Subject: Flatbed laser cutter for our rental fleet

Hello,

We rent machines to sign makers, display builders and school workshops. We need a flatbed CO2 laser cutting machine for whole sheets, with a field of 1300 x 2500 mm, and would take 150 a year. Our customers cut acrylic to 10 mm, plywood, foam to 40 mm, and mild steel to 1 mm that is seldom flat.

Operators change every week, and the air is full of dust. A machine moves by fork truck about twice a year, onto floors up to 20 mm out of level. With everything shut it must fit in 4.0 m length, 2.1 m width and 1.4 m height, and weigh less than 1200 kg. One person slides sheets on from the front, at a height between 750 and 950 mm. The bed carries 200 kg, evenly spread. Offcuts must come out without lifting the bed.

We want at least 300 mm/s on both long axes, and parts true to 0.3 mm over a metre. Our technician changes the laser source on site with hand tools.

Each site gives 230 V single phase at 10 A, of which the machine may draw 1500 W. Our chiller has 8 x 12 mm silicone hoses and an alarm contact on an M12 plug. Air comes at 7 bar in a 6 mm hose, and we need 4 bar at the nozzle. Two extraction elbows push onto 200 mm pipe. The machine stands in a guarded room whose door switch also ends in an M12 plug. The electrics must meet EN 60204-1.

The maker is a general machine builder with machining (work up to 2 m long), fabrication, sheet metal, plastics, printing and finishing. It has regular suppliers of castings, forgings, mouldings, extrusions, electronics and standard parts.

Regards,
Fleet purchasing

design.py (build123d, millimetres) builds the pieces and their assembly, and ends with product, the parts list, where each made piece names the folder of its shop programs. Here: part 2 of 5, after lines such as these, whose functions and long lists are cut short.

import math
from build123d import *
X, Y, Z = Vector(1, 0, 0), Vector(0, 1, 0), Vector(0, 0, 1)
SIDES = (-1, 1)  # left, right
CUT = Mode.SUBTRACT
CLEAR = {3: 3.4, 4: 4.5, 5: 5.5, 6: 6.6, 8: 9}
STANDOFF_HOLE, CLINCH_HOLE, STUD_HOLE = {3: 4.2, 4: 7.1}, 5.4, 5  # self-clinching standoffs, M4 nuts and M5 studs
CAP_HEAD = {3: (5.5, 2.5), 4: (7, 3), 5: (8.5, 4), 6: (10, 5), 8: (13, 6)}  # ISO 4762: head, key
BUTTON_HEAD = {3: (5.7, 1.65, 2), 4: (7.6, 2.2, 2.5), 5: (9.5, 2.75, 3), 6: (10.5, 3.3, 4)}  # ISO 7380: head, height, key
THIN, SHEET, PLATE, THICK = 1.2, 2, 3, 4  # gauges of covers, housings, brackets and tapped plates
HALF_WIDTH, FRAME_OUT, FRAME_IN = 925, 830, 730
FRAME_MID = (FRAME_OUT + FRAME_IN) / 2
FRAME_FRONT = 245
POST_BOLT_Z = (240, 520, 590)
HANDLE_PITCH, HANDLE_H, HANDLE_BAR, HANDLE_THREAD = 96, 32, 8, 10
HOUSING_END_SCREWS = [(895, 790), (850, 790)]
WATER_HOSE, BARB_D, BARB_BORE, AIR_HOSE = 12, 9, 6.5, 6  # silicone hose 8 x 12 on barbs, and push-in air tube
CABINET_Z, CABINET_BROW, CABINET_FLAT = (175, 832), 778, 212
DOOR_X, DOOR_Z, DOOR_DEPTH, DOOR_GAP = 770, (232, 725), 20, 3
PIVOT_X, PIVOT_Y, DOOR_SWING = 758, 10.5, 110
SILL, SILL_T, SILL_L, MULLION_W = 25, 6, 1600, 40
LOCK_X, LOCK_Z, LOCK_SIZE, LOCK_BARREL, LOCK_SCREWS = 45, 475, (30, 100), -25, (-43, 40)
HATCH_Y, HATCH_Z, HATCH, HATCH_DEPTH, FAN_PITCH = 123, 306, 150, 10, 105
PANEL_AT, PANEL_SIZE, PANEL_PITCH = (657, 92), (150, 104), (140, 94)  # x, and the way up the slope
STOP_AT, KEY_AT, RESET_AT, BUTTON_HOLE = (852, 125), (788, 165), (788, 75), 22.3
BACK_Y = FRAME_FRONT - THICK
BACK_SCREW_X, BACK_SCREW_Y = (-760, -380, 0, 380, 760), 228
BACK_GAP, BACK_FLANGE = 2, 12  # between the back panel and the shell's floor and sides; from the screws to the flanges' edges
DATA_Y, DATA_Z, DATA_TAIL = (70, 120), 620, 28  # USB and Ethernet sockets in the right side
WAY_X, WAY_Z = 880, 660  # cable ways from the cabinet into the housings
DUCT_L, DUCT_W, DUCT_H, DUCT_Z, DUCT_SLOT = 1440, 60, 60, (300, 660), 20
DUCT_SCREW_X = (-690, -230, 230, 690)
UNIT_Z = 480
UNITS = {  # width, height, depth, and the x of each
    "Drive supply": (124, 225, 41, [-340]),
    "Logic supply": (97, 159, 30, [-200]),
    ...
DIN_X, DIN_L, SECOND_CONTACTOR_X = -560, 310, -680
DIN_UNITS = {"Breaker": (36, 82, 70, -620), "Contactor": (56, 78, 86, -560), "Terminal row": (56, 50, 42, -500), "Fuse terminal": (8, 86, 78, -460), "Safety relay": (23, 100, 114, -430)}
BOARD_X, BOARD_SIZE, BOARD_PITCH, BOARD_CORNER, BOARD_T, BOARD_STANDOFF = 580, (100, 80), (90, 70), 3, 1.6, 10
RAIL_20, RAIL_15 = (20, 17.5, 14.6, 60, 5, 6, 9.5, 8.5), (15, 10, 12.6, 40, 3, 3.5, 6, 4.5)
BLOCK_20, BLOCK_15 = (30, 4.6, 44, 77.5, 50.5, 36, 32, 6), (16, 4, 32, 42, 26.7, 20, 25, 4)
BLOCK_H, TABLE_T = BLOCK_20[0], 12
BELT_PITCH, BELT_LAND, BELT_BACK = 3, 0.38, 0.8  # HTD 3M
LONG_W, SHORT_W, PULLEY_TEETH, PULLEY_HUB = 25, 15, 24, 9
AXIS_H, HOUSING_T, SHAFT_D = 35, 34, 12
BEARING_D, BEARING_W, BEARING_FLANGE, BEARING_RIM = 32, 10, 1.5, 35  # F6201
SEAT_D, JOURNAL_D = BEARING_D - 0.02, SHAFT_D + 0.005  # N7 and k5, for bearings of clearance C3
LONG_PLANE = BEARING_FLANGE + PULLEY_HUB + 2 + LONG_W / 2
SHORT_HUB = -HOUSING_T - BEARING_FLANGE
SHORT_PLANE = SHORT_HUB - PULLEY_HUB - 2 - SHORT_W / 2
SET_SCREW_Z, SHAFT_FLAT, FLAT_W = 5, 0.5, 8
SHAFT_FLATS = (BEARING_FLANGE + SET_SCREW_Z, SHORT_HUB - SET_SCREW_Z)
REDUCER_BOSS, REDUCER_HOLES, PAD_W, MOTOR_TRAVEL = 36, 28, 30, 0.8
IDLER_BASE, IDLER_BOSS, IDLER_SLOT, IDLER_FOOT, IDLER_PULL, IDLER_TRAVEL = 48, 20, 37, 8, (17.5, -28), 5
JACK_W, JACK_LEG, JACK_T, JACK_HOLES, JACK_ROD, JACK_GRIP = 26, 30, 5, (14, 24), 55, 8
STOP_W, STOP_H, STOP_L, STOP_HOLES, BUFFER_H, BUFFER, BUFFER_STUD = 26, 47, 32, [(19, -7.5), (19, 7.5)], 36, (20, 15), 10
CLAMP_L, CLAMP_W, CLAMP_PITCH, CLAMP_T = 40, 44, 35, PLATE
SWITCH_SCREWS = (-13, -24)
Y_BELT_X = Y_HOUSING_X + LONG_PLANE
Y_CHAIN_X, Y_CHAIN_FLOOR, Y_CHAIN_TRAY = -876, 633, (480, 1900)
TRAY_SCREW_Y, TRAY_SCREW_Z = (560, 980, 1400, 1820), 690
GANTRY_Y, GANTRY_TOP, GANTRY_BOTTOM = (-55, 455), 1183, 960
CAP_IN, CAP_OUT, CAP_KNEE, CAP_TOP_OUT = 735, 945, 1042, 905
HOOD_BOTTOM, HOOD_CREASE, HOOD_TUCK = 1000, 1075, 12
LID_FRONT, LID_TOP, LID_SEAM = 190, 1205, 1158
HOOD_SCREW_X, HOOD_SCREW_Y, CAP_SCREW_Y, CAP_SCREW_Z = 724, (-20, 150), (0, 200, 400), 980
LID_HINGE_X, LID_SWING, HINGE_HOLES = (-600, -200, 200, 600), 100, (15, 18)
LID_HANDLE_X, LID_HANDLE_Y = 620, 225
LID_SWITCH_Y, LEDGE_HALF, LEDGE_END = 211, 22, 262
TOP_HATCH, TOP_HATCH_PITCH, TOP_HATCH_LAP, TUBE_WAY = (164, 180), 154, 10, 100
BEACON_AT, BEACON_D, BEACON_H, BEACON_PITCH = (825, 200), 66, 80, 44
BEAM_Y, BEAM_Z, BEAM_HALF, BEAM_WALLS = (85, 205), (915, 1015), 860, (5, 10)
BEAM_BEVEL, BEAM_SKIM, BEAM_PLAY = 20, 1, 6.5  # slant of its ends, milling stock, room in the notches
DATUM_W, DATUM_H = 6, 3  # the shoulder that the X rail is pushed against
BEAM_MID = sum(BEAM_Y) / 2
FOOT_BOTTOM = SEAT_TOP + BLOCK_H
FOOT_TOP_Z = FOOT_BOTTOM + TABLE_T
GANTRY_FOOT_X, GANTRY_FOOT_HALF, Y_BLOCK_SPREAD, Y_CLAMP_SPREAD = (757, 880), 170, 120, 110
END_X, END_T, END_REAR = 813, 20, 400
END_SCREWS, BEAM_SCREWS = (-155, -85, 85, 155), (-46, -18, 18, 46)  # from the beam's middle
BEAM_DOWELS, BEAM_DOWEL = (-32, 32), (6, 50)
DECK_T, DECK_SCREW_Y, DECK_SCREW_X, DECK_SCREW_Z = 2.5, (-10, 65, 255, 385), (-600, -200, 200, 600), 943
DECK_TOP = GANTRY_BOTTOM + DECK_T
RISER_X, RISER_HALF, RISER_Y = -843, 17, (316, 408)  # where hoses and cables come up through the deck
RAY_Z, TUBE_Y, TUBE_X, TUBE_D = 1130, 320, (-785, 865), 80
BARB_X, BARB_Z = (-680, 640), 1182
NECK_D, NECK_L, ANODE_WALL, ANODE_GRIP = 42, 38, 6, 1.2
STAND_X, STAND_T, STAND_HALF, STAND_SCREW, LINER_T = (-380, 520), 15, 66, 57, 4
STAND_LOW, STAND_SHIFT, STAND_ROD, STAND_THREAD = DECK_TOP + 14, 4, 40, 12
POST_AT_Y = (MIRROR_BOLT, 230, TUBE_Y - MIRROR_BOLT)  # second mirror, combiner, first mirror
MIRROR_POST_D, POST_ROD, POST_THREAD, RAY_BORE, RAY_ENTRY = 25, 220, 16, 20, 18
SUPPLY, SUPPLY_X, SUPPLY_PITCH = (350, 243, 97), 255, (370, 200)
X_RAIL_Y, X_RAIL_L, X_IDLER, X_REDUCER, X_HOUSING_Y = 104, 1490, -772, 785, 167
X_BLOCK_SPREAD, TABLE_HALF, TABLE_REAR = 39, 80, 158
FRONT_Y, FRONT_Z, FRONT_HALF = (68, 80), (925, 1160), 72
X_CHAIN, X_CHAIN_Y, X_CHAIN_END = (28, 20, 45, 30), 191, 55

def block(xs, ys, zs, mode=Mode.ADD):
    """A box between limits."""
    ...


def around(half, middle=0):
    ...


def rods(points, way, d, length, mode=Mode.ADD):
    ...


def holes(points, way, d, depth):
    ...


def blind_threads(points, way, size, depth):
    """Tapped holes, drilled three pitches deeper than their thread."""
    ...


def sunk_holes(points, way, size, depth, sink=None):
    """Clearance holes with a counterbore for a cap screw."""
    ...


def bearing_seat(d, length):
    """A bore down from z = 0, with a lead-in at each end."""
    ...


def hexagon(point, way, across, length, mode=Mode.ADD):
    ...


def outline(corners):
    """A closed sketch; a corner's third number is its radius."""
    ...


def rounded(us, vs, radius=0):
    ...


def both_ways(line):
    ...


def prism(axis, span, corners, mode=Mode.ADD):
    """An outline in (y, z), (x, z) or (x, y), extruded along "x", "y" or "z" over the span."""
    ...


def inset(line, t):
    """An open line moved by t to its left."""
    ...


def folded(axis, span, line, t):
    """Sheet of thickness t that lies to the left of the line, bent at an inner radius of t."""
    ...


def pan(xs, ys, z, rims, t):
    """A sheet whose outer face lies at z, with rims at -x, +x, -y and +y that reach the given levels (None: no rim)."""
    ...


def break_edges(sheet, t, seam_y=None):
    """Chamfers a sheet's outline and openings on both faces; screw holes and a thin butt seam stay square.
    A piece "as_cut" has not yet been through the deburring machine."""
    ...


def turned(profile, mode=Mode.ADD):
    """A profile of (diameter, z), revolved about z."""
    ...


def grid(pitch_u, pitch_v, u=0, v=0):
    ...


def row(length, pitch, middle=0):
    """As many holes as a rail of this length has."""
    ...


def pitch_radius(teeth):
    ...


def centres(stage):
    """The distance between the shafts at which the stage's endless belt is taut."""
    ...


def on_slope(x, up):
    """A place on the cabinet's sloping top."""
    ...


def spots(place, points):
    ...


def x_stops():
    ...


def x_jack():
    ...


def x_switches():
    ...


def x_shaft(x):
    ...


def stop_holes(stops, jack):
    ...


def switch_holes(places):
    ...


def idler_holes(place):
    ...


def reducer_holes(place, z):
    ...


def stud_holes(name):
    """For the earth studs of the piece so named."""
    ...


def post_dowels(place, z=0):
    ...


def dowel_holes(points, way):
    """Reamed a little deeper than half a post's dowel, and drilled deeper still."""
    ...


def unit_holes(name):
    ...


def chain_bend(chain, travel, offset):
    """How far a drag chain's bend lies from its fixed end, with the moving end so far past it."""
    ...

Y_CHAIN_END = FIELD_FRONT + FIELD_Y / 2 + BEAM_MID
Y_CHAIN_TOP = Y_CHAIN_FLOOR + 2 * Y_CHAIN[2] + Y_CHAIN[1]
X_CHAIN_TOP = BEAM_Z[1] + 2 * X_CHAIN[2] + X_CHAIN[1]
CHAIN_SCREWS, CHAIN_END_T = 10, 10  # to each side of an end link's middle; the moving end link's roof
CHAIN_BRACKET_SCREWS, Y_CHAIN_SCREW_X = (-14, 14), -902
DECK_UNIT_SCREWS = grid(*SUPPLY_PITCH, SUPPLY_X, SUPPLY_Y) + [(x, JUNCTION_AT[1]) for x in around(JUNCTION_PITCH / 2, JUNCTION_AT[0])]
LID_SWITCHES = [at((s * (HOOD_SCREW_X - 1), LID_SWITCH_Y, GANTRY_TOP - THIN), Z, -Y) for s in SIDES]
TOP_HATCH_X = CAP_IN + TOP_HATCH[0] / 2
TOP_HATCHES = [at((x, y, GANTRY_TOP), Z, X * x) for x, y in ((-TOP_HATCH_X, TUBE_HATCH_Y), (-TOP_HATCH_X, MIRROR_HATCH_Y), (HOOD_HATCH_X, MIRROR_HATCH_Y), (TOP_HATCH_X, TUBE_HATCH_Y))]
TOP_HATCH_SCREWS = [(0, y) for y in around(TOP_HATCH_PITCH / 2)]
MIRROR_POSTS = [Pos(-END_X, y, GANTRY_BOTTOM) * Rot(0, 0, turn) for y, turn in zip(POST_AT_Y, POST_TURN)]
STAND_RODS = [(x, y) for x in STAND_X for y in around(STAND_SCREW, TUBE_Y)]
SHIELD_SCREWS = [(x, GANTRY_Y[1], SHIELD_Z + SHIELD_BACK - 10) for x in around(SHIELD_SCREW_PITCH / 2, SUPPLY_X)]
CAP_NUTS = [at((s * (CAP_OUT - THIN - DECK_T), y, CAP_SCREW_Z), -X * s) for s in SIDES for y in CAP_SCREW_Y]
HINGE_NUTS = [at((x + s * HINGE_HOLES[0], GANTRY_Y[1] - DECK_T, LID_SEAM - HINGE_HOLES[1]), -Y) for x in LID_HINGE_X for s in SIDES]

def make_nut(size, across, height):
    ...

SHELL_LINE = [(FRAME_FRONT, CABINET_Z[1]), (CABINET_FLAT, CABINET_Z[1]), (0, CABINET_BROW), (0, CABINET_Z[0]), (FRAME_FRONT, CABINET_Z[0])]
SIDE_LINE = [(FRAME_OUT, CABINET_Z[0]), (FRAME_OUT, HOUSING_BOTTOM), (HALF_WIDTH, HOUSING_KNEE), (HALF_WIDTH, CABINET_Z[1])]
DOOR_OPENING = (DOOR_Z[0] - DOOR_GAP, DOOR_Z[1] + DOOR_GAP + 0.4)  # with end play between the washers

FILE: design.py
HATCH_SCREWS = grid(FAN_PITCH, FAN_PITCH, HATCH_Y, HATCH_Z)


def make_cabinet_shell(as_cut=False):
    """Floor, front, sloping desk and top in one sheet."""
    into = on_slope(0, 0).z_axis.direction * -1
    with BuildPart() as shell:
        folded("x", around(HALF_WIDTH), SHELL_LINE, SHEET)
        prism("y", (0, FRAME_FRONT), both_ways(SIDE_LINE), Mode.INTERSECT)
        prism("y", (0, SHEET), rounded(around(DOOR_X + DOOR_GAP), DOOR_OPENING, 2), CUT)
        extrude(outline(rounded(around(PANEL_SIZE[0] / 2 - 11), around(PANEL_SIZE[1] / 2 - 11), 3)).moved(on_slope(*PANEL_AT)), SHEET, dir=into, mode=CUT)
        holes(spots(on_slope(*PANEL_AT), grid(*PANEL_PITCH)), into, CLEAR[3], SHEET)
        holes([on_slope(*p).position for p in (STOP_AT, KEY_AT, RESET_AT)], into, BUTTON_HOLE, SHEET)
        holes([(x, BACK_SCREW_Y, CABINET_Z[0]) for x in BACK_SCREW_X], Z, CLEAR[5], CABINET_Z[1] - CABINET_Z[0])
        stud_holes("Cabinet shell")
        if not as_cut:
            break_edges(shell, SHEET)
    return shell.part


def make_cabinet_side(side, as_cut=False):
    inside = inset(SHELL_LINE, SHEET)
    with BuildPart() as wall:
        folded("y", (0, FRAME_FRONT), [(side * x, z) for x, z in SIDE_LINE][::side], SHEET)
        prism("x", around(HALF_WIDTH), [inside[0], *[(*p, SHEET) for p in inside[1:-1]], inside[-1]], Mode.INTERSECT)
        holes([(side * FRAME_OUT, *p) for p in HATCH_SCREWS], -X * side, CLEAR[4], SHEET)
        holes([(side * FRAME_OUT, HATCH_Y, HATCH_Z)], -X * side, FAN_PITCH + 7, SHEET)
        if side > 0:
            holes([(HALF_WIDTH, y, DATA_Z) for y in DATA_Y], -X, BUTTON_HOLE, SHEET)
        if not as_cut:
            break_edges(wall, SHEET)
    return wall.part


def make_door_sill():
    """A flat bar behind the door opening's upper or lower edge, tapped for the doors' pivots."""
    with BuildPart() as sill:
        block(around(SILL_L / 2), (0, SILL), (0, SILL_T))
        holes([(s * PIVOT_X, PIVOT_Y - SHEET, 0) for s in SIDES], Z, 6, SILL_T)
    return sill.part


def make_mullion():
    with BuildPart() as mullion:
        block(around(MULLION_W / 2), (DOOR_DEPTH + THIN, DOOR_DEPTH + THIN + PLATE), DOOR_OPENING)
    return mullion.part


def make_door(side, as_cut=False):
    """A pan. The left door's lip lies between the mullion and the right door, which has the lock."""
    seam, relief = DOOR_GAP / 2, 2.5 * THIN
    if side < 0:
        line = [(-DOOR_X, DOOR_DEPTH), (-DOOR_X, 0), (-seam, 0), (-seam, DOOR_DEPTH), (12, DOOR_DEPTH)]
    else:
        line = [(seam, DOOR_DEPTH), (seam, 0), (DOOR_X, 0), (DOOR_X, DOOR_DEPTH)]
    with BuildPart() as door:
        folded("z", (DOOR_Z[0] + relief, DOOR_Z[1] - relief), line, THIN)
        folded("x", (side * (seam + relief), side * (DOOR_X - relief)), [(DOOR_DEPTH, DOOR_Z[1]), (0, DOOR_Z[1]), (0, DOOR_Z[0]), (DOOR_DEPTH, DOOR_Z[0])], THIN)
        holes([(side * PIVOT_X, PIVOT_Y, DOOR_Z[0])], Z, 5.3, DOOR_Z[1] - DOOR_Z[0])
        stud_holes("Left door" if side < 0 else "Right door")
        if side > 0:
            holes([(LOCK_X, 0, LOCK_Z + LOCK_BARREL)], Y, 20.5, THIN)
            holes([(LOCK_X, 0, LOCK_Z + z) for z in LOCK_SCREWS], Y, CLEAR[4], THIN)
        if not as_cut:
            break_edges(door, THIN)
    return door.part


def make_pivot():
    with BuildPart() as pivot:
        hexagon((0, 0, 0), Z, 8, 4)
        turned([(0, 0), (6, 0), (6, -SILL_T), (5, -SILL_T), (5, -9 - SILL_T), (4, -10 - SILL_T), (0, -10 - SILL_T)])
    return pivot.part


def make_ring(bore, outside, height):
    with BuildPart() as ring:
        rods([(0, 0, 0)], Z, outside, height)
        holes([(0, 0, 0)], Z, bore, height)
    return ring.part


LOCK_REACH = DOOR_DEPTH + THIN + PLATE


def make_lock_body():
    with BuildPart() as body:
        prism("z", (0, 6), rounded(around(LOCK_SIZE[0] / 2), around(LOCK_SIZE[1] / 2), 8))
        prism("z", (3, 6), rounded(around(9), (LOCK_BARREL + 14, 32), 4), CUT)  # finger pull
        rods([(0, LOCK_BARREL, 0)], -Z, 20, LOCK_REACH - 4)
        holes([(0, LOCK_BARREL, 6)], -Z, 14.2, LOCK_REACH + 6)
        holes([(0, LOCK_BARREL, 6)], -Z, 18.2, 3)
        holes([(0, y, 0) for y in LOCK_SCREWS], Z, 4, 5.5)
    return body.part


def make_lock_plug():
    with BuildPart() as plug:
        turned([(0, 7), (18, 7), (18, 3.1), (14, 3.1), (14, 3.9 - LOCK_REACH), (17, 3.9 - LOCK_REACH), (17, -LOCK_REACH), (0, -LOCK_REACH)])
        block(around(3.5), around(3.5), (-LOCK_REACH - 2.8, -LOCK_REACH))
        block(around(1), around(5), (0, 7), CUT)
        holes([(0, 0, -LOCK_REACH - 2.8)], Z, 5, 10)
    return plug.part


def make_lock_tongue():
    with BuildPart() as tongue:
        prism("z", (-PLATE, 0), rounded((-38, 10), around(9), 4))
        block(around(3.55), around(3.55), (-PLATE, 0), CUT)
    return tongue.part


def make_hatch():
    """Open below, where the cooling air passes."""
    with BuildPart() as hatch:
        pan(around(HATCH / 2), around(HATCH / 2), HATCH_DEPTH, (0, 0, None, 0), THIN)
        holes([(*p, HATCH_DEPTH) for p in grid(FAN_PITCH, FAN_PITCH)], -Z, STANDOFF_HOLE[4], THIN)
    return hatch.part


def make_fan():
    with BuildPart() as fan:
        prism("z", (0, 25), rounded(around(60), around(60), 6))
        holes([(0, 0, 0)], Z, 114, 25)
        holes([(*p, 0) for p in grid(FAN_PITCH, FAN_PITCH)], Z, CLEAR[4], 25)
        rods([(0, 0, 0)], Z, 42, 23)
        block(around(58), around(3), (0, 3))
        with Locations(*[Rot(0, 0, k * 360 / 7) * Pos(36, 0, 14) * Rot(35, 0, 0) for k in range(7)]):
            Box(36, 24, 1.5)
    return fan.part


def make_control_panel():
    with BuildPart() as panel:
        prism("z", (0, 7), rounded(around(PANEL_SIZE[0] / 2), around(PANEL_SIZE[1] / 2), 5))
        prism("z", (-22, 0), rounded(around(PANEL_SIZE[0] / 2 - 12), around(PANEL_SIZE[1] / 2 - 12), 3))
        block((-62, 12), (-12, 40), (6, 7), CUT)
        with Locations(*[(x, y, 7) for x in (28, 44, 60) for y in (-32, -10, 12, 34)], *[(x, -32, 7) for x in (-54, -34, -14, 6)]):
            Box(12, 12, 1.6)
        holes([(*p, 0) for p in grid(*PANEL_PITCH)], Z, 3, 6.5)
    return panel.part


def make_pane(width, height, thickness):
    with BuildPart() as pane:
        block(around(width / 2), around(height / 2), (0, thickness))
    return pane.part


def make_button(head):
    """A 22 mm operator: "stop", "key" or "push"."""
    with BuildPart() as button:
        rods([(0, 0, 0)], -Z, 22, 16)
        if head == "stop":
            turned([(0, 0), (29, 0), (29, 10), (22, 12), (22, 20), (40, 22), (40, 31, 5), (0, 34)])
        else:
            turned([(0, 0), (29, 0), (29, 11, 2), (0, 11)])
        if head == "key":
            prism("x", around(1.2), rounded(around(10), (9, 32), 6))
    return button.part


def make_contact_block():
    """The nut that holds an operator, with its contacts."""
    with BuildPart() as contacts:
        rods([(0, 0, 0)], -Z, 30, 18)
        block(around(15), around(19), (-44, -18))
        holes([(0, 0, 0)], -Z, 22, 17)
    return contacts.part


def make_data_socket(width, height):
    """A 22 mm feed-through with a socket at each end."""
    with BuildPart() as socket:
        turned([(0, -DATA_TAIL), (22, -DATA_TAIL), (22, 0), (29, 0), (29, 4, 1.5), (0, 4)])
        for span in ((-8, 4), (-DATA_TAIL, 2 - DATA_TAIL)):
            block(around(width / 2), around(height / 2), span, CUT)
    return socket.part


def make_back_seal():
    with BuildPart() as seal:
        block(around(FRAME_OUT - 10), (BACK_SCREW_Y - BACK_FLANGE, FRAME_FRONT - 2 * THICK), (0, BACK_GAP))
        holes([(x, BACK_SCREW_Y, 0) for x in BACK_SCREW_X], Z, CLEAR[5], BACK_GAP)
    return seal.part


def make_back_panel():
    """Closes the cabinet and carries the electrics; the shell hangs on its upper flange."""
    low, high, edge = CABINET_Z[0] + SHEET + BACK_GAP, CABINET_Z[1] - SHEET, inset(SIDE_LINE, SHEET + BACK_GAP)
    with BuildPart() as panel:
        folded("x", around(HALF_WIDTH), [(BACK_SCREW_Y - BACK_FLANGE, low), (FRAME_FRONT, low), (FRAME_FRONT, high), (BACK_SCREW_Y - BACK_FLANGE, high)], THICK)
        prism("y", (0, FRAME_FRONT), both_ways(edge), Mode.INTERSECT)
        holes([(x, BACK_SCREW_Y, low) for x in BACK_SCREW_X], Z, 4, high - low)
        holes([(s * FRAME_MID, BACK_Y, z) for s in SIDES for z in POST_BOLT_Z], Y, CLEAR[6], THICK)
        holes([(s * x, BACK_Y, z) for s in SIDES for x, z in HOUSING_END_SCREWS], Y, CLEAR[5], THICK)
        holes([(s * WAY_X, BACK_Y, WAY_Z) for s in SIDES], Y, 66, THICK)
        holes([(x, BACK_Y, z) for x, z in back_screws()], Y, 4, THICK)
        holes([(x, BACK_Y, z) for x, z in grid(*BOARD_PITCH, BOARD_X, UNIT_Z)], Y, STANDOFF_HOLE[3], THICK)
        stud_holes("Back panel")
    return panel.part


def back_screws():
    """Of the ducts and the top-hat rail, then of the units."""
    return ([(x, z) for x in DUCT_SCREW_X for z in DUCT_Z] + [(x, UNIT_Z) for x in around(DIN_L / 2 - 15, DIN_X)]
            + [(x + u, UNIT_Z + v) for name, unit in UNITS.items() for x in unit[3] for u, v in unit_holes(name)])


def make_grommet():
    with BuildPart() as grommet:
        turned([(60, -2), (72, -2), (72, 0), (66, 0), (66, THICK), (72, THICK), (72, THICK + 2), (60, THICK + 2)])
    return grommet.part


def make_duct():
    """Slotted on the side that faces the units."""
    with BuildPart() as duct:
        block(around(DUCT_L / 2), around(DUCT_W / 2), (0, DUCT_H))
        block(around(DUCT_L / 2), around(DUCT_W / 2 - 2), (2, DUCT_H), CUT)
        with Locations((0, DUCT_W / 2, DUCT_H / 2 + 4)), GridLocations(DUCT_SLOT, 1, DUCT_L // DUCT_SLOT - 1, 1):
            Box(12, 6, DUCT_H - 8, mode=CUT)
        for x in DUCT_SCREW_X:
            prism("z", (0, 2), rounded(around(7, x), around(CLEAR[4] / 2), 2), CUT)
    return duct.part


def make_unit(name):
    """A cased unit with two ears, cooling grooves and a terminal strip at each end."""
    width, height, depth = UNITS[name][:3]
    with BuildPart() as unit:
        block(around(width / 2), around(height / 2), (0, depth))
        block(around(width / 2), around(height / 2 + 12), (0, 2))
        block(around(width / 2 - 3), around(height / 2 + 1.5), (14, 28))
        with Locations((0, 0, depth)), GridLocations(9, 1, (width - 8) // 9, 1):
            Box(4, height * 0.6, 6, mode=CUT)
        holes([(*p, 0) for p in unit_holes(name)], Z, CLEAR[4], 2)
    return unit.part


def make_top_hat_rail():
    """TS 35 x 7.5 of IEC 60715."""
    with BuildPart() as rail:
        half = [(13.5, 0), (13.5, 6.5), (17.5, 6.5), (17.5, 7.5), (12.5, 7.5), (12.5, 1)]
        prism("x", around(DIN_L / 2), both_ways(half))
        holes([(x, 0, 0) for x in around(DIN_L / 2 - 15)], Z, CLEAR[4], 1)
    return rail.part


def make_rail_unit(name):
    """Clips behind the lips of a TS 35 rail."""
    width, height, depth = DIN_UNITS[name][:3]
    with BuildPart() as unit:
        block(around(width / 2), around(height / 2), (4, depth * 0.7))
        block(around(width / 2), around(height / 4), (4, depth))
        block(around(width / 2), around(17.5), (6.5, 7.5), CUT)
        block(around(width / 2), around(16.8), (4, 7), CUT)
    return unit.part


def make_interlock_board():
    with BuildPart() as board:
        prism("z", (0, BOARD_T), rounded(around(BOARD_SIZE[0] / 2), around(BOARD_SIZE[1] / 2), BOARD_CORNER))
        holes([(*p, 0) for p in grid(*BOARD_PITCH)], Z, 3.2, BOARD_T)
    return board.part


# ---------------------------------------------------------------- screws

def make_cap_screw(size, length):
    head, key = CAP_HEAD[size]
    with BuildPart() as screw:
        turned([(0, -length), (0.8 * size, -length), (size, 0.1 * size - length), (size, 0), (head, 0), (head, 0.9 * size), (0.9 * head, size), (0, size)])
        hexagon((0, 0, size), -Z, key, 0.55 * size, CUT)
    return screw.part


def make_button_screw(size, length):
    head, height, key = BUTTON_HEAD[size]
    with BuildPart() as screw:
        turned([(0, -length), (0.8 * size, -length), (size, 0.1 * size - length), (size, 0), (head, 0), (head, 0.15 * height), (0.9 * head, 0.4 * height), (0.5 * head, height), (0, height)])
        hexagon((0, 0, height), -Z, key, 0.6 * height, CUT)
    return screw.part


def make_clinch_nut():
    with BuildPart() as nut:
        turned([(4, -0.9), (CLINCH_HOLE, -0.9), (CLINCH_HOLE, 0), (7.9, 0), (7.9, 2), (4, 2)])
    return nut.part


def make_rod(length, size=5):
    """A stud or threaded rod, from z = 0 to its chamfered tip at z = length."""
    tip = length - math.copysign(0.6, length)
    with BuildPart() as rod:
        turned([(0, 0), (size, 0), (size, tip), (size - 1.2, length), (0, length)])
    return rod.part


def make_dowel(d, length):
    with BuildPart() as dowel:
        turned([(0, 0), (0.8 * d, 0), (d, 0.1 * d), (d, length - 0.1 * d), (0.8 * d, length), (0, length)])
    return dowel.part


def make_lock_nut():
    """M8, with a nylon ring."""
    with BuildPart() as nut:
        add(make_nut(8, 13, 6.8))
        turned([(8, 6.8), (12.2, 6.8), (10.4, 9.2), (8, 9.2)])
    return nut.part


def make_set_screw(size, length):
    """In a hub it gets medium thread lock, as that reverses at every stroke."""
    with BuildPart() as screw:
        turned([(0, -length), (0.78 * size, -length), (size, 0.12 * size - length), (size, 0), (0, 0)])
        hexagon((0, 0, 0), -Z, size / 2, size / 2, CUT)
    return screw.part


# ---------------------------------------------------------------- rails and belt drives

def rail_section(rail, play=0):
    half, waist, height = rail[0] / 2 + play, rail[2] / 2 + play, rail[1]
    return both_ways([(half, 0), (half, 0.45 * height), (waist, 0.58 * height), (waist, 0.68 * height), (half, 0.8 * height), (half, height + play)])


def make_rail(rail, length):
    with BuildPart() as bar:
        prism("x", around(length / 2), rail_section(rail))
        with Locations(*[(x, 0, rail[1]) for x in row(length, rail[3])]):
            CounterBoreHole(rail[5] / 2, rail[6] / 2, rail[7])
    return bar.part


def make_rail_block(rail, size):
    height, gap, width, length, steel, along, across, deep = size
    with BuildPart() as runner:
        block(around(steel / 2), around(width / 2), (gap, height))
        block(around(length / 2), around(width / 2 - 0.5), (gap, height - 1))  # end caps with their wipers
        prism("x", around(length / 2), rail_section(rail, 0.02), CUT)
        holes([(*p, height) for p in grid(along, across)], -Z, rail[4], deep)
    return runner.part


def make_stop_block():
    """Carries a buffer, and bears the gantry running into it at full speed."""
    with BuildPart() as stop:
        block((0, STOP_L), around(STOP_W / 2), (0, STOP_H))
        holes([(*p, 0) for p in STOP_HOLES], Z, CLEAR[5], STOP_H)
        blind_threads([(0, 0, BUFFER_H)], X, 6, BUFFER_STUD + 1)
    return stop.part


def make_tension_bracket():
    """A nut on a rod, which is thread locked in the idler, draws the belt taut; the idler's own screws then hold it."""
    with BuildPart() as bracket:
        prism("y", around(JACK_W / 2), [(0, 0), (JACK_LEG, 0), (JACK_LEG, JACK_T), (JACK_T, JACK_T), (JACK_T, JACK_LEG), (0, JACK_LEG)])
        holes([(x, 0, 0) for x in JACK_HOLES], Z, CLEAR[5], JACK_T)
        holes([(0, 0, IDLER_PULL[0])], X, CLEAR[6], JACK_T)
    return bracket.part


def make_buffer(d, height):
    with BuildPart() as buffer:
        turned([(0, -BUFFER_STUD), (6, -BUFFER_STUD), (6, 0), (d, 0), (d, height, 1), (0, height)])
    return buffer.part


def make_switch(height):
    """An inductive or reed switch that looks up from the end of its foot."""
    with BuildPart() as switch:
        block((SWITCH_SCREWS[1] - 5, 0), around(5), (0, 5))
        block(around(5), around(5), (0, height))
        holes([(x, 0, 0) for x in SWITCH_SCREWS], Z, CLEAR[3], 5)
    return switch.part


def make_reducer_bracket(motor, stage, plate):
    """Bearing housing and motor plate in one, symmetric about the plane of both shafts. The motor's pilot slides to tension the belt."""
    reach, half = centres(stage), max(AXIS_H, motor[0] / 2 + 4)
    flare = [(REDUCER_BOSS + 7, AXIS_H, 10), (REDUCER_BOSS + 7 + half - AXIS_H, half)] if half > AXIS_H else []
    edge = [(-REDUCER_BOSS, AXIS_H), *flare, (round(reach + motor[0] / 2 + 4), half)]
    with BuildSketch(Plane.XY.offset(-HOUSING_T)) as pilot:
        with Locations((reach, 0)):
            SlotCenterToCenter(2 * MOTOR_TRAVEL, motor[4] + 0.1)
    with BuildPart() as bracket:
        prism("z", (-HOUSING_T, plate - HOUSING_T), [*edge, *[(x, -y, *rest) for x, y, *rest in edge[::-1]]])
        block(around(REDUCER_BOSS), around(AXIS_H), (-HOUSING_T, 0))
        bearing_seat(SEAT_D, HOUSING_T)
        extrude(pilot.sketch, plate, mode=CUT)
        holes([(*p, 0) for p in grid(motor[2], motor[2], reach)], -Z, motor[8], HOUSING_T)
        holes([(s * REDUCER_HOLES, AXIS_H, -HOUSING_T / 2) for s in SIDES], -Y, CLEAR[8], 2 * AXIS_H)
    return bracket.part


def make_idler_block():
    floor, foot = -AXIS_H, IDLER_FOOT - AXIS_H
    with BuildPart() as idler:
        prism("z", (-HOUSING_T, 0), [(-IDLER_BASE, floor), (IDLER_BASE, floor), (IDLER_BASE, foot), (IDLER_BOSS, foot, 6.5), (IDLER_BOSS, IDLER_BOSS, 8),
                                     (-IDLER_BOSS, IDLER_BOSS, 8), (-IDLER_BOSS, foot, 6.5), (-IDLER_BASE, foot)])
        bearing_seat(SEAT_D, HOUSING_T)
        for s in SIDES:
            prism("y", (floor, foot), rounded(around(3 + IDLER_TRAVEL, s * IDLER_SLOT), around(CLEAR[6] / 2, -HOUSING_T / 2), 3.2), CUT)
            blind_threads([(s * IDLER_BOSS, floor + IDLER_PULL[0], IDLER_PULL[1])], -X * s, 5, JACK_GRIP + 1)
    return idler.part


def make_bearing_outer():
    with BuildPart() as ring:
        turned([(18.2, BEARING_FLANGE), (BEARING_RIM, BEARING_FLANGE), (BEARING_RIM, 0), (BEARING_D, 0), (BEARING_D, BEARING_FLANGE - BEARING_W + 0.3),
                (BEARING_D - 0.6, BEARING_FLANGE - BEARING_W), (18.2, BEARING_FLANGE - BEARING_W), (18.2, -5), (20.2, -5), (20.2, -2), (18.2, -2)])
    return ring.part


def make_bearing_inner():
    with BuildPart() as ring:
        turned([(SHAFT_D, BEARING_FLANGE), (18.1, BEARING_FLANGE), (18.1, -2.03), (20.1, -2.03), (20.1, -4.97), (18.1, -4.97),
                (18.1, BEARING_FLANGE - BEARING_W), (SHAFT_D, BEARING_FLANGE - BEARING_W)])
    return ring.part


LONG_END, WHEEL_END, COLLAR_END = LONG_PLANE + LONG_W / 2 + 2, SHORT_PLANE - SHORT_W / 2 - 2, SHORT_HUB - PULLEY_HUB - 1


def make_shaft(end):
    """With a flat for the belt pulley, and one for the reducer's wheel or the idler's collar."""
    with BuildPart() as shaft:
        turned([(0, LONG_END), (SHAFT_D - 1, LONG_END), (JOURNAL_D, LONG_END - 0.5), (JOURNAL_D, end + 0.5), (SHAFT_D - 1, end), (0, end)])
        for z in SHAFT_FLATS:
            block((SHAFT_D / 2 - SHAFT_FLAT, SHAFT_D), around(SHAFT_D), around(FLAT_W / 2, z), CUT)
    return shaft.part


def make_collar():
    with BuildPart() as collar:
        turned([(SHAFT_D, 0), (SHAFT_D + 5, 0), (SHAFT_D + 5, 1), (SHAFT_D + 10, 1), (SHAFT_D + 10, PULLEY_HUB), (SHAFT_D, PULLEY_HUB)])
        holes([(0, 0, SET_SCREW_Z)], X, 4, SHAFT_D)
    return collar.part


def hub_d(teeth, bore):
    return bore + 10 if teeth < 40 else 30


def make_pulley(teeth, belt, bore):
    """An HTD 3M pulley; its hub has a nose for a bearing's inner ring, and set screws along x and y.
    The large wheels have no flanges, so that the endless belt slides on together with its pinion."""
    tips, end = pitch_radius(teeth) - BELT_LAND, PULLEY_HUB + belt + 4
    rim, hub = 2 * round(tips) + 6, hub_d(teeth, bore)
    with BuildSketch(Plane.XY.offset(PULLEY_HUB)) as grooves:
        with PolarLocations(tips, teeth):
            Polygon((-1.28, -0.6), (0.2, -1.15), (0.2, 1.15), (-1.28, 0.6), align=None)
    with BuildPart() as pulley:
        turned([(bore, 0), (bore + 5, 0), (bore + 5, 1), (hub, 1), (hub, PULLEY_HUB), (2 * tips, PULLEY_HUB), (2 * tips, end), (bore, end)])
        extrude(grooves.sketch, belt + 4, mode=CUT)
        if teeth <= PULLEY_TEETH:
            for z in (PULLEY_HUB, end - 1):
                turned(rounded((bore, rim), (z, z + 1)))
        for way in (X, Y):
            holes([(0, 0, SET_SCREW_Z)], way, 4, hub)
    return pulley.part


def belt_lean(stage):
    return math.asin((pitch_radius(stage[1]) - pitch_radius(stage[0])) / centres(stage))


def belt_point(stage, s, h):
    """The point s along the pitch line, anticlockwise from the far side of the wheel, and h outside it."""
    r1, r2, reach, lean = pitch_radius(stage[0]), pitch_radius(stage[1]), centres(stage), belt_lean(stage)
    length, wrap, run = stage[2] * BELT_PITCH, r2 * (math.pi / 2 + lean), reach * math.cos(lean)
    if s % length > length / 2:
        x, y = belt_point(stage, length - s % length, h)
        return x, -y
    if s < wrap:
        return -(r2 + h) * math.cos(s / r2), -(r2 + h) * math.sin(s / r2)
    if s < wrap + run:
        return (r2 + h) * math.sin(lean) + (s - wrap) * math.cos(lean), (s - wrap) * math.sin(lean) - (r2 + h) * math.cos(lean)
    turn = (length / 2 - s) / r1
    return reach + (r1 + h) * math.cos(turn), -(r1 + h) * math.sin(turn)


def make_short_belt(stage):
    tooth = [(-0.95, -BELT_LAND), (-0.45, -BELT_LAND - 1.1), (0.45, -BELT_LAND - 1.1), (0.95, -BELT_LAND)]
    with BuildSketch() as loop:
        for x, teeth in ((0, stage[1]), (centres(stage), stage[0])):
            with Locations((x, 0)):
                Circle(pitch_radius(teeth) + BELT_BACK)
        lean, r2, r1 = belt_lean(stage), pitch_radius(stage[1]) + BELT_BACK, pitch_radius(stage[0]) + BELT_BACK
        ends = [(r2 * math.sin(lean), r2 * math.cos(lean)), (centres(stage) + r1 * math.sin(lean), r1 * math.cos(lean))]
        Polygon(*[(x, -y) for x, y in ends], *ends[::-1], align=None)
        Polygon(*[belt_point(stage, k * BELT_PITCH + u, h) for k in range(stage[2]) for u, h in tooth], align=None, mode=CUT)
    with BuildPart() as belt:
        extrude(loop.sketch, SHORT_W / 2, both=True)
    return belt.part


BELT_INSIDE = pitch_radius(PULLEY_TEETH) - BELT_LAND
CLAMP_BED = AXIS_H + BELT_INSIDE - BLOCK_H - TABLE_T  # thickness of a clamp's toothed plate


def make_long_belt(length):
    with BuildPart() as belt:
        with BuildSketch():
            with Locations((-length / 2, 0)):
                SlotCenterToCenter(length, 2 * (BELT_INSIDE + BELT_LAND + BELT_BACK))
                SlotCenterToCenter(length, 2 * BELT_INSIDE, mode=CUT)
        extrude(amount=LONG_W / 2, both=True)
    return belt.part


def make_clamp_plate(toothed):
    thickness = CLAMP_BED if toothed else CLAMP_T
    with BuildPart() as plate:
        prism("z", (0, thickness), rounded(around(CLAMP_L / 2), around(CLAMP_W / 2), 2))
        holes([(0, s * CLAMP_PITCH / 2, 0) for s in SIDES], Z, CLEAR[4], thickness)
        if toothed:
            with Locations((0, 0, thickness)), GridLocations(BELT_PITCH, 1, 13, 1):
                Box(1.8, LONG_W + 1, 2.5, mode=CUT)
    return plate.part


def make_stepper(motor):
    side, length, pitch, hole, pilot, shaft, _, cap, screw = motor
    room = (side - pitch + CAP_HEAD[screw][0]) / 2 + 1.5
    with BuildPart() as stepper:
        prism("z", (-length, 0), rounded(around(side / 2), around(side / 2), 5))
        for x, y in grid(side, side):  # room for the screws' heads
            prism("z", (-length, -cap), rounded(around(room, x), around(room, y), 4), CUT)
        rods([(0, 0, 0)], Z, pilot, 1.6)
        holes([(*p, 0) for p in grid(pitch, pitch)], -Z, hole, cap)
        holes([(0, 0, 1.6)], -Z, shaft + 0.1, 31.6)
        holes([(0, 0, -12)], -Z, 0.6 * side + 0.2, length - 26)
    return stepper.part


def make_rotor(motor):
    side, length, shaft, reach = motor[0], motor[1], motor[5], motor[6]
    with BuildPart() as rotor:
        turned([(0, reach), (shaft - 1, reach), (shaft, reach - 0.5), (shaft, -12.05), (0.6 * side, -12.05), (0.6 * side, 14.05 - length), (0, 14.05 - length)])
        block((shaft / 2 - SHAFT_FLAT, shaft), around(shaft), (6, reach), CUT)
    return rotor.part


def make_chain(chain, travel, offset):
    """A drag chain along -x from its fixed end, and back above to its moving end at x = offset."""
    width, height, radius, pitch = chain
    bend, level = -chain_bend(chain, travel, offset), radius + height / 2
    seats = [Pos(x, 0, height / 2) for x in [-k * pitch for k in range(1, int(-bend / pitch) + 1)]]
    seats += [Pos(bend, 0, level) * Rot(0, a, 0) * Pos(0, 0, -radius) for a in range(18, 180, 36)]
    seats += [Pos(offset - k * pitch, 0, level + radius) for k in range(int((offset - bend) / pitch) + 1)]
    with BuildPart() as links:
        for s in SIDES:
            with BuildSketch(Plane.XZ.offset(s * (width / 2 - 1.25))):
                with Locations((bend, level)):
                    Circle(radius + height / 2)
                    Circle(radius - height / 2, mode=CUT)
                    Rectangle(2 * level, 2 * level, align=(Align.MIN, Align.CENTER), mode=CUT)
                for end, v in ((20, height / 2), (offset + 20, level + radius)):
                    with Locations(((end + bend) / 2, v)):
                        Rectangle(end - bend, height)
            extrude(amount=1.25, both=True)
        with Locations(*[seat * Pos(0, 0, s * (height / 2 - 1.25)) for seat in seats for s in SIDES]):
            Box(pitch / 3, width - 2, 1.5)
        with Locations(*[seat * Pos(pitch / 2, s * width / 2, 0) for seat in seats[1:] for s in SIDES]):
            Box(1.5, 2, height + 2, mode=CUT)  # the joints between the links
        block(around(20), around(width / 2), (0, 2))
        holes([(x, 0, 0) for x in around(CHAIN_SCREWS)], Z, CLEAR[4], 2)
    return links.part


def make_chain_end(chain, screw_y):
    """The moving end link, whose cheeks lie outside the last link's."""
    width, height = chain[:2]
    with BuildPart() as end:
        block(around(20), around(width / 2 + 2), (-height, CHAIN_END_T))
        block(around(20), around(width / 2 + 0.2), (-height, 0.2), CUT)
        holes([(x, screw_y, 0) for x in around(CHAIN_SCREWS)], Z, 4, CHAIN_END_T)
    return end.part

def make_chain_tray():
    floor = Y_CHAIN_FLOOR - PLATE
    with BuildPart() as tray:
        folded("y", Y_CHAIN_TRAY, [(-HALF_WIDTH + 6, floor + 25), (-HALF_WIDTH + 6, floor), (-FRAME_OUT, floor), (-FRAME_OUT, TRAY_SCREW_Z + 14)], PLATE)
        holes([(-FRAME_OUT, y, TRAY_SCREW_Z) for y in TRAY_SCREW_Y], -X, CLEAR[6], PLATE)
        holes([(Y_CHAIN_X, y, floor) for y in around(CHAIN_SCREWS, Y_CHAIN_END)], Z, CLINCH_HOLE, PLATE)
    return tray.part


def make_y_chain_bracket():
    edge, low = -GANTRY_FOOT_X[1], Y_CHAIN_TOP + CHAIN_END_T
    with BuildPart() as bracket:
        folded("y", around(24, BEAM_MID), [(Y_CHAIN_SCREW_X - 12, low), (edge, low), (edge, FOOT_TOP_Z + 2)], PLATE)
        holes([(edge, BEAM_MID + y, FOOT_BOTTOM + TABLE_T / 2) for y in CHAIN_BRACKET_SCREWS], -X, CLEAR[5], PLATE)
        holes([(Y_CHAIN_SCREW_X, y, low) for y in around(CHAIN_SCREWS, BEAM_MID)], Z, CLEAR[4], PLATE)
    return bracket.part


def make_x_chain_bracket():
    low = X_CHAIN_TOP + CHAIN_END_T
    with BuildPart() as bracket:
        folded("x", around(20, X_CHAIN_END), [(FRONT_Y[1], FRONT_Z[1]), (FRONT_Y[1], low), (X_CHAIN_Y + 12, low)], PLATE)
        holes([(x, FRONT_Y[1], FRONT_Z[1] - 10) for x in around(CHAIN_SCREWS, X_CHAIN_END)], Y, CLEAR[4], PLATE)
        holes([(x, X_CHAIN_Y, low) for x in around(CHAIN_SCREWS, X_CHAIN_END)], Z, CLEAR[4], PLATE)
    return bracket.part


# ---------------------------------------------------------------- gantry

Y_BLOCK_HOLES = [p for y in around(Y_BLOCK_SPREAD) for p in grid(BLOCK_20[6], BLOCK_20[5], FRAME_MID, y)]
X_BLOCK_HOLES = [p for x in around(X_BLOCK_SPREAD) for p in grid(BLOCK_20[5], BLOCK_20[6], x, X_RAIL_Y)]
BEAM_CORNER = 5
X_DATUM = X_RAIL_Y + RAIL_20[0] / 2
BEAM_RAW_Z = (BEAM_Z[0] - BEAM_SKIM, BEAM_Z[1] + BEAM_SKIM)
BEAM_RIB = [(X_DATUM + DATUM_W, BEAM_RAW_Z[1]), (X_DATUM + DATUM_W, BEAM_Z[1] + DATUM_H), (X_DATUM - BEAM_SKIM, BEAM_Z[1] + DATUM_H), (X_DATUM - BEAM_SKIM, BEAM_RAW_Z[1])]
BEAM_SECTION = [*rounded(BEAM_Y, BEAM_RAW_Z, BEAM_CORNER)[:3], *BEAM_RIB, (BEAM_Y[0], BEAM_RAW_Z[1], BEAM_CORNER)]  # as extruded
BEAM_HOLLOW = rounded((BEAM_Y[0] + BEAM_WALLS[0], BEAM_Y[1] - BEAM_WALLS[0]), (BEAM_Z[0] + BEAM_WALLS[1], BEAM_Z[1] - BEAM_WALLS[1]), 2)
FOOT_SINK = 7


def make_gantry_foot():
    """Lies on two size 20 blocks; y is measured from the beam's middle."""
    with BuildPart() as foot:
        prism("z", (FOOT_BOTTOM, FOOT_TOP_Z), rounded(GANTRY_FOOT_X, around(GANTRY_FOOT_HALF), 4))
        sunk_holes([(*p, FOOT_TOP_Z) for p in Y_BLOCK_HOLES], -Z, 5, TABLE_T)
        sunk_holes([(END_X, y, FOOT_BOTTOM) for y in END_SCREWS + BEAM_SCREWS], Z, 6, TABLE_T, FOOT_SINK)
        holes([(END_X, y, FOOT_BOTTOM) for y in BEAM_DOWELS], Z, BEAM_DOWEL[0], TABLE_T)
        holes([(*p, FOOT_TOP_Z) for p in grid(CLAMP_PITCH, 2 * Y_CLAMP_SPREAD, Y_BELT_X)], -Z, 4, TABLE_T)
        blind_threads([(GANTRY_FOOT_X[1], y, FOOT_BOTTOM + TABLE_T / 2) for y in CHAIN_BRACKET_SCREWS], -X, 5, 11)
    return foot.part


def make_end_plate():
    """The beam lies on the floor of its notch, on two dowels that also pass through the foot; the deck and the mirror posts stand on its top."""
    front, (near, far) = BEAM_MID - GANTRY_FOOT_HALF, around((BEAM_Y[1] - BEAM_Y[0]) / 2 + BEAM_PLAY, BEAM_MID)
    with BuildPart() as plate:
        prism("x", around(END_T / 2), [(front, FOOT_TOP_Z), (BEAM_MID + GANTRY_FOOT_HALF, FOOT_TOP_Z), (END_REAR, GANTRY_BOTTOM - 30), (END_REAR, GANTRY_BOTTOM),
                                       (far, GANTRY_BOTTOM), (far, BEAM_Z[0], BEAM_CORNER), (near, BEAM_Z[0], BEAM_CORNER), (near, GANTRY_BOTTOM), (front, GANTRY_BOTTOM)])
        blind_threads([(0, BEAM_MID + y, FOOT_TOP_Z) for y in END_SCREWS], Z, 6, 14)
        holes([(0, BEAM_MID + y, FOOT_TOP_Z) for y in BEAM_SCREWS], Z, CLEAR[6], BEAM_Z[0] - FOOT_TOP_Z)
        holes([(0, BEAM_MID + y, FOOT_TOP_Z) for y in BEAM_DOWELS], Z, BEAM_DOWEL[0], BEAM_Z[0] - FOOT_TOP_Z)
        blind_threads([(0, y, GANTRY_BOTTOM) for y in DECK_SCREW_Y], -Z, 5, 12)
        blind_threads([(0, y, GANTRY_BOTTOM) for y in POST_AT_Y], -Z, 8, POST_THREAD)
        dowel_holes([p + X * END_X for post in MIRROR_POSTS for p in post_dowels(post)], -Z)
    return plate.part


def make_beam():
    """An extrusion with thick lands, milled above and below, and a shoulder for a size 20 profile rail.
    Its slanted ends leave a finger's room to the housings' lips."""
    low, top = BEAM_Z
    slant = math.tan(math.radians(BEAM_BEVEL))
    with BuildPart() as beam:
        prism("x", around(BEAM_HALF), BEAM_SECTION)
        prism("x", around(BEAM_HALF), BEAM_HOLLOW, CUT)
        prism("y", BEAM_Y, both_ways([(BEAM_HALF - (top - low) * slant, low), (BEAM_HALF, top)]), Mode.INTERSECT)
        block(around(X_RAIL_L / 2), (X_DATUM, X_DATUM + DATUM_W), (top, top + DATUM_H))
        holes([(x, X_RAIL_Y, top) for x in row(X_RAIL_L, RAIL_20[3])] + stop_holes(x_stops(), x_jack()), -Z, 5, BEAM_WALLS[1])
        holes(idler_holes(x_shaft(X_IDLER)), -Z, 6, BEAM_WALLS[1])
        holes(reducer_holes(x_shaft(X_REDUCER), top), -Z, 8, BEAM_WALLS[1])
        holes(switch_holes(x_switches()), -Z, 3, BEAM_WALLS[1])
        holes([(x, X_CHAIN_Y, top) for x in around(CHAIN_SCREWS, X_CHAIN_END)], -Z, 4, BEAM_WALLS[1])
        holes([(s * END_X, BEAM_MID + y, BEAM_Z[0]) for s in SIDES for y in BEAM_SCREWS], Z, 6, BEAM_WALLS[1])
        holes([(s * END_X, BEAM_MID + y, low) for s in SIDES for y in BEAM_DOWELS], Z, BEAM_DOWEL[0], BEAM_WALLS[1])
        holes([(x, BEAM_Y[1], DECK_SCREW_Z) for x in DECK_SCREW_X], -Y, 4, BEAM_WALLS[0])
    return beam.part


def make_deck(as_cut=False):
    """The floor under tube and supply and under both caps, with the gantry's rear wall."""
    edge, front, rear, lap = CAP_OUT - THIN, GANTRY_Y[0] + 3, GANTRY_Y[1] - 3 * DECK_T, BEAM_Y[1] + DECK_T
    with BuildPart() as deck:
        folded("x", around(CAP_IN - 2), [(lap, DECK_SCREW_Z - 12), (lap, GANTRY_BOTTOM), (GANTRY_Y[1], GANTRY_BOTTOM), (GANTRY_Y[1], LID_SEAM - 1)], DECK_T)
        folded("y", (BEAM_Y[1] + 3 * DECK_T, rear), [(-edge, CAP_SCREW_Z + 12), (-edge, GANTRY_BOTTOM), (edge, GANTRY_BOTTOM), (edge, CAP_SCREW_Z + 12)], DECK_T)
        for s in SIDES:
            inner = s * (END_X - MIRROR_POST_D / 2 - 6)
            line = [(inner, GANTRY_BOTTOM), (s * edge, GANTRY_BOTTOM), (s * edge, CAP_SCREW_Z + 12)]
            folded("y", (front, rear), line[::s], DECK_T)
            block((inner, s * (BEAM_HALF + 3)), (BEAM_Y[0] - 3, BEAM_Y[1] + 3 * DECK_T), (GANTRY_BOTTOM, DECK_TOP), CUT)
        prism("z", (GANTRY_BOTTOM, DECK_TOP), rounded(around(RISER_HALF, RISER_X), RISER_Y, 8), CUT)
        holes([(-END_X, y, DECK_TOP) for y in POST_AT_Y], -Z, MIRROR_POST_D + 1, DECK_T)
        holes([(s * END_X, y, DECK_TOP) for s in SIDES for y in DECK_SCREW_Y], -Z, CLEAR[5], DECK_T)
        for x, y in STAND_RODS:
            prism("z", (GANTRY_BOTTOM, DECK_TOP), rounded(around(CLEAR[5] / 2, x), around(CLEAR[5] / 2 + STAND_SHIFT, y), 2.5), CUT)
        holes(SHIELD_SCREWS, -Y, CLEAR[5], DECK_T)
        holes([(*p, DECK_TOP) for p in DECK_UNIT_SCREWS], -Z, CLINCH_HOLE, DECK_T)
        holes([(x, BEAM_Y[1], DECK_SCREW_Z) for x in DECK_SCREW_X], Y, CLEAR[5], DECK_T)
        for nut in CAP_NUTS + HINGE_NUTS:
            holes([nut.position], -nut.z_axis.direction, CLINCH_HOLE, DECK_T)
        stud_holes("Gantry deck")
        if not as_cut:
            break_edges(deck, DECK_T)
    return deck.part


def make_riser_grommet():
    def ring(grow):
        return rounded(around(RISER_HALF + grow, RISER_X), (RISER_Y[0] - grow, RISER_Y[1] + grow), 8 + grow)
    with BuildPart() as grommet:
        prism("z", (GANTRY_BOTTOM, DECK_TOP), ring(0))
        for lip in ((GANTRY_BOTTOM - 2, GANTRY_BOTTOM), (DECK_TOP, DECK_TOP + 2)):
            prism("z", lip, ring(2.5))
        prism("z", (GANTRY_BOTTOM - 2, DECK_TOP + 2), ring(-2), CUT)
    return grommet.part


CAP_LINE = [(CAP_OUT, GANTRY_BOTTOM), (CAP_OUT, CAP_KNEE), (CAP_TOP_OUT, GANTRY_TOP), (CAP_IN, GANTRY_TOP)]
LEDGE_TOP = GANTRY_TOP - THIN


def hatch_opening(place):
    """Under a top hatch, with an ear for each of its two clinch nuts."""
    inner, outer, end = LEDGE_HALF + 3 - TOP_HATCH[0] / 2, TOP_HATCH[0] / 2 - TOP_HATCH_LAP, TOP_HATCH[1] / 2 - TOP_HATCH_LAP
    ear = TOP_HATCH_PITCH / 2 - TOP_HATCH_LAP
    edge = [(outer, end, 4), (TOP_HATCH_LAP, end, 4), (TOP_HATCH_LAP, ear, 4), (-TOP_HATCH_LAP, ear, 4), (-TOP_HATCH_LAP, end, 4), (inner, end, 4)]
    extrude(outline([*edge, *[(x, -y, r) for x, y, r in edge[::-1]]]).moved(place), THIN, dir=-Z, mode=CUT)
    holes(spots(place, TOP_HATCH_SCREWS), -Z, CLINCH_HOLE, THIN)


def make_top_hatch(anode=False, as_cut=False):
    """The one over the anode is earthed."""
    place = TOP_HATCHES[-1] if anode else Pos()
    with BuildPart() as hatch:
        extrude(outline(rounded(around(TOP_HATCH[0] / 2), around(TOP_HATCH[1] / 2), 4)).moved(place), THIN, dir=Z)
        holes(spots(place, TOP_HATCH_SCREWS), Z, CLEAR[4], THIN)
        if anode:
            stud_holes("Anode hatch")
        if not as_cut:
            break_edges(hatch, THIN)
    return hatch.part


def make_cap(side, as_cut=False):
    """With its rear hatch off and the lid open, the tube lifts straight out. The right one carries the beacon."""
    with BuildPart() as cap:
        folded("y", GANTRY_Y, [(side * x, z) for x, z in CAP_LINE][::side], THIN)
        holes([(side * CAP_OUT, y, CAP_SCREW_Z) for y in CAP_SCREW_Y], -X * side, CLEAR[5], THIN)
        for place in TOP_HATCHES[:2] if side < 0 else TOP_HATCHES[3:]:
            hatch_opening(place)
        block((side * CAP_IN, side * TOP_HATCH_X), around(TUBE_WAY / 2, TUBE_Y), (LEDGE_TOP, GANTRY_TOP), CUT)
        stud_holes("Left cap" if side < 0 else "Right cap")
        if side > 0:
            holes([(x, BEACON_AT[1], GANTRY_TOP) for x in around(BEACON_PITCH / 2, BEACON_AT[0])], -Z, CLEAR[4], THIN)
            holes([(*BEACON_AT, GANTRY_TOP)], -Z, 12, THIN)
        if not as_cut:
            break_edges(cap, THIN)
    return cap.part


def make_cap_end():
    inside = inset(CAP_LINE, THIN)
    with BuildPart() as end:
        prism("y", around(THIN / 2), [inside[0], *[(*p, 2) for p in inside[1:-1]], inside[-1], (CAP_IN, GANTRY_BOTTOM)])
    return end.part


def make_ledge(side):
    """Welded under a cap's top, for the hood and a lid switch; its leg stands on the deck, ahead of the tube."""
    with BuildPart() as ledge:
        folded("x", around(LEDGE_HALF, side * CAP_IN), [(LEDGE_END, DECK_TOP), (LEDGE_END, LEDGE_TOP), (GANTRY_Y[0] + 8, LEDGE_TOP)], PLATE)
        holes([(side * HOOD_SCREW_X, y, LEDGE_TOP) for y in HOOD_SCREW_Y], -Z, CLINCH_HOLE, PLATE)
        holes(switch_holes([LID_SWITCHES[side > 0]]), -Z, 3, PLATE)
    return ledge.part


def make_hood(as_cut=False):
    rear = LID_FRONT + 12
    with BuildPart() as hood:
        folded("x", around(CAP_IN - 0.5), [(rear, GANTRY_TOP + 12), (rear, GANTRY_TOP), (GANTRY_Y[0], GANTRY_TOP), (GANTRY_Y[0], HOOD_CREASE), (GANTRY_Y[0] + HOOD_TUCK, HOOD_BOTTOM)], THIN)
        for s in SIDES:
            block((s * (CAP_IN - 6), s * CAP_IN), (rear - 5, rear + 5), (LEDGE_TOP, LID_TOP), CUT)  # room for the lid's sides
        holes([(s * HOOD_SCREW_X, y, GANTRY_TOP) for s in SIDES for y in HOOD_SCREW_Y], -Z, CLEAR[5], THIN)
        hatch_opening(TOP_HATCHES[2])
        stud_holes("Hood")
        if not as_cut:
            break_edges(hood, THIN)
    return hood.part


def make_lid(as_cut=False):
    with BuildPart() as lid:
        pan(around(CAP_IN - 1), (LID_FRONT, GANTRY_Y[1]), LID_TOP, (GANTRY_TOP, GANTRY_TOP, GANTRY_TOP, LID_SEAM + 1), THIN)
        holes([(x + s * HINGE_HOLES[0], GANTRY_Y[1], LID_SEAM + HINGE_HOLES[1]) for x in LID_HINGE_X for s in SIDES], -Y, CLEAR[4], THIN)
        holes([(x, LID_HANDLE_Y, LID_TOP) for s in SIDES for x in around(HANDLE_PITCH / 2, s * LID_HANDLE_X)], -Z, CLEAR[4], THIN)
        stud_holes("Tube lid")
        if not as_cut:
            break_edges(lid, THIN)
    return lid.part


HINGE_LEAF = 6


def make_hinge_leaf(moving):
    """The pin runs along x at z = HINGE_LEAF; the moving leaf is tapped from behind."""
    s = 1 if moving else -1
    with BuildPart() as leaf:
        block(around(25), (s * 7, s * 27), (0, HINGE_LEAF))
        for span in [(-9.9, 9.9)] if moving else [(-25, -10), (10, 25)]:
            block(span, (0, s * 7), (0.5, HINGE_LEAF))
            rods([(span[0], 0, HINGE_LEAF)], X, 11, span[1] - span[0])
        rods([(-25, 0, HINGE_LEAF)], X, 5 + 0.04 * moving, 50, CUT if moving else Mode.ADD)
        holes([(x, s * HINGE_HOLES[1], 0) for x in around(HINGE_HOLES[0])], Z, 4 if moving else CLEAR[4], HINGE_LEAF)
    return leaf.part


def make_beacon():
    with BuildPart() as beacon:
        turned([(0, 0), (BEACON_D, 0), (BEACON_D, 26, 3), (BEACON_D - 8, 28), (BEACON_D - 16, BEACON_H, 20), (0, BEACON_H)])
        holes([(x, 0, 0) for x in around(BEACON_PITCH / 2)], Z, 4, 10)
    return beacon.part


# ---------------------------------------------------------------- source and beam path

def make_laser_tube():
    """Along z from the output end, with a water barb near each end that points to the middle."""
    length, barbs = TUBE_X[1] - TUBE_X[0], [x - TUBE_X[0] for x in BARB_X]
    with BuildPart() as tube:
        turned([(12, 0), (NECK_D, 0), (NECK_D, 28), (TUBE_D, 45, 10), (TUBE_D, length - 55, 10), (NECK_D, length - NECK_L), (NECK_D, length), (0, length), (0, 6), (12, 6)])
        turned([(26, 60), (TUBE_D - 5, 60), (TUBE_D - 5, length - 70), (26, length - 70)], CUT)  # gas jacket
        for z, s in zip(barbs, (1, -1)):
            rods([(TUBE_D / 2 - 2, 0, z)], X, 11, BARB_Z - RAY_Z - TUBE_D / 2 + 7.5)
            rods([(BARB_Z - RAY_Z, 0, z)], Z * s, BARB_D, 28)
    return tube.part


def make_anode_cap():
    """Silicone, stretched over the tube's anode end at z = 0; the high-voltage lead enters by its boot."""
    bore, outside, mouth = NECK_D - ANODE_GRIP, NECK_D + 2 * ANODE_WALL, 1 - NECK_L
    with BuildPart() as cap:
        turned([(0, 0), (bore, 0), (bore, mouth), (outside, mouth), (outside, ANODE_WALL, ANODE_WALL), (0, ANODE_WALL)])
        rods([(-NECK_D / 2, 0, -NECK_L / 2)], -X, 16, 30)
        holes([(0, 0, -NECK_L / 2)], -X, 6.2, NECK_D / 2 + 30)
    return cap.part


def make_tube_stand():
    """Its strap seats on it, so that only the foam liner presses on the glass. Nuts on two rods in the deck's slots aim the tube."""
    with BuildPart() as stand:
        prism("x", around(STAND_T / 2), rounded(around(STAND_HALF), (STAND_LOW, RAY_Z)))
        holes([(-STAND_T, 0, RAY_Z)], X, TUBE_D + 2 * LINER_T, 2 * STAND_T)
        prism("x", around(STAND_T / 2), rounded(around(STAND_HALF - 20), (STAND_LOW + 8, RAY_Z - 58), 10), CUT)  # way for cables and hoses
        blind_threads([(0, y, RAY_Z) for y in around(STAND_SCREW)], -Z, 5, STAND_THREAD)
        blind_threads([(0, y, STAND_LOW) for y in around(STAND_SCREW)], Z, 5, STAND_THREAD)
    return stand.part


STRAP_LUG = 11


def make_tube_strap():
    low, lug, back = RAY_Z, RAY_Z + STRAP_LUG, TUBE_D / 2 + LINER_T + 8
    with BuildPart() as strap:
        prism("x", around(STAND_T / 2), both_ways([(STAND_HALF, low), (STAND_HALF, lug), (STAND_SCREW - 8, lug, 3.5), (STAND_SCREW - 8, RAY_Z + 24), (22, RAY_Z + back)]))
        holes([(-STAND_T, 0, RAY_Z)], X, TUBE_D + 2 * LINER_T, 2 * STAND_T)
        holes([(0, y, low) for y in around(STAND_SCREW)], Z, CLEAR[5], STRAP_LUG)
    return strap.part


def make_laser_supply():
    (length, width, height) = SUPPLY
    with BuildPart() as supply:
        block(around(length / 2), around(width / 2), (0, height))
        block(around(SUPPLY_PITCH[0] / 2 + 8), around(width / 2), (0, 2))
        block((-length / 2 - 6, -length / 2), (-50, 70), (18, 42))  # mains and control terminals
        rods([(length / 2, -70, 70)], X, 14, 14)  # high-voltage outlet
        for d in (80, 56, 32):  # fan grille
            holes([(length / 2, 30, height / 2)], -X, d, 3)
            rods([(length / 2, 30, height / 2)], -X, d - 12, 3)
        holes([(*p, 0) for p in grid(*SUPPLY_PITCH)], Z, CLEAR[4], 2)
    return supply.part
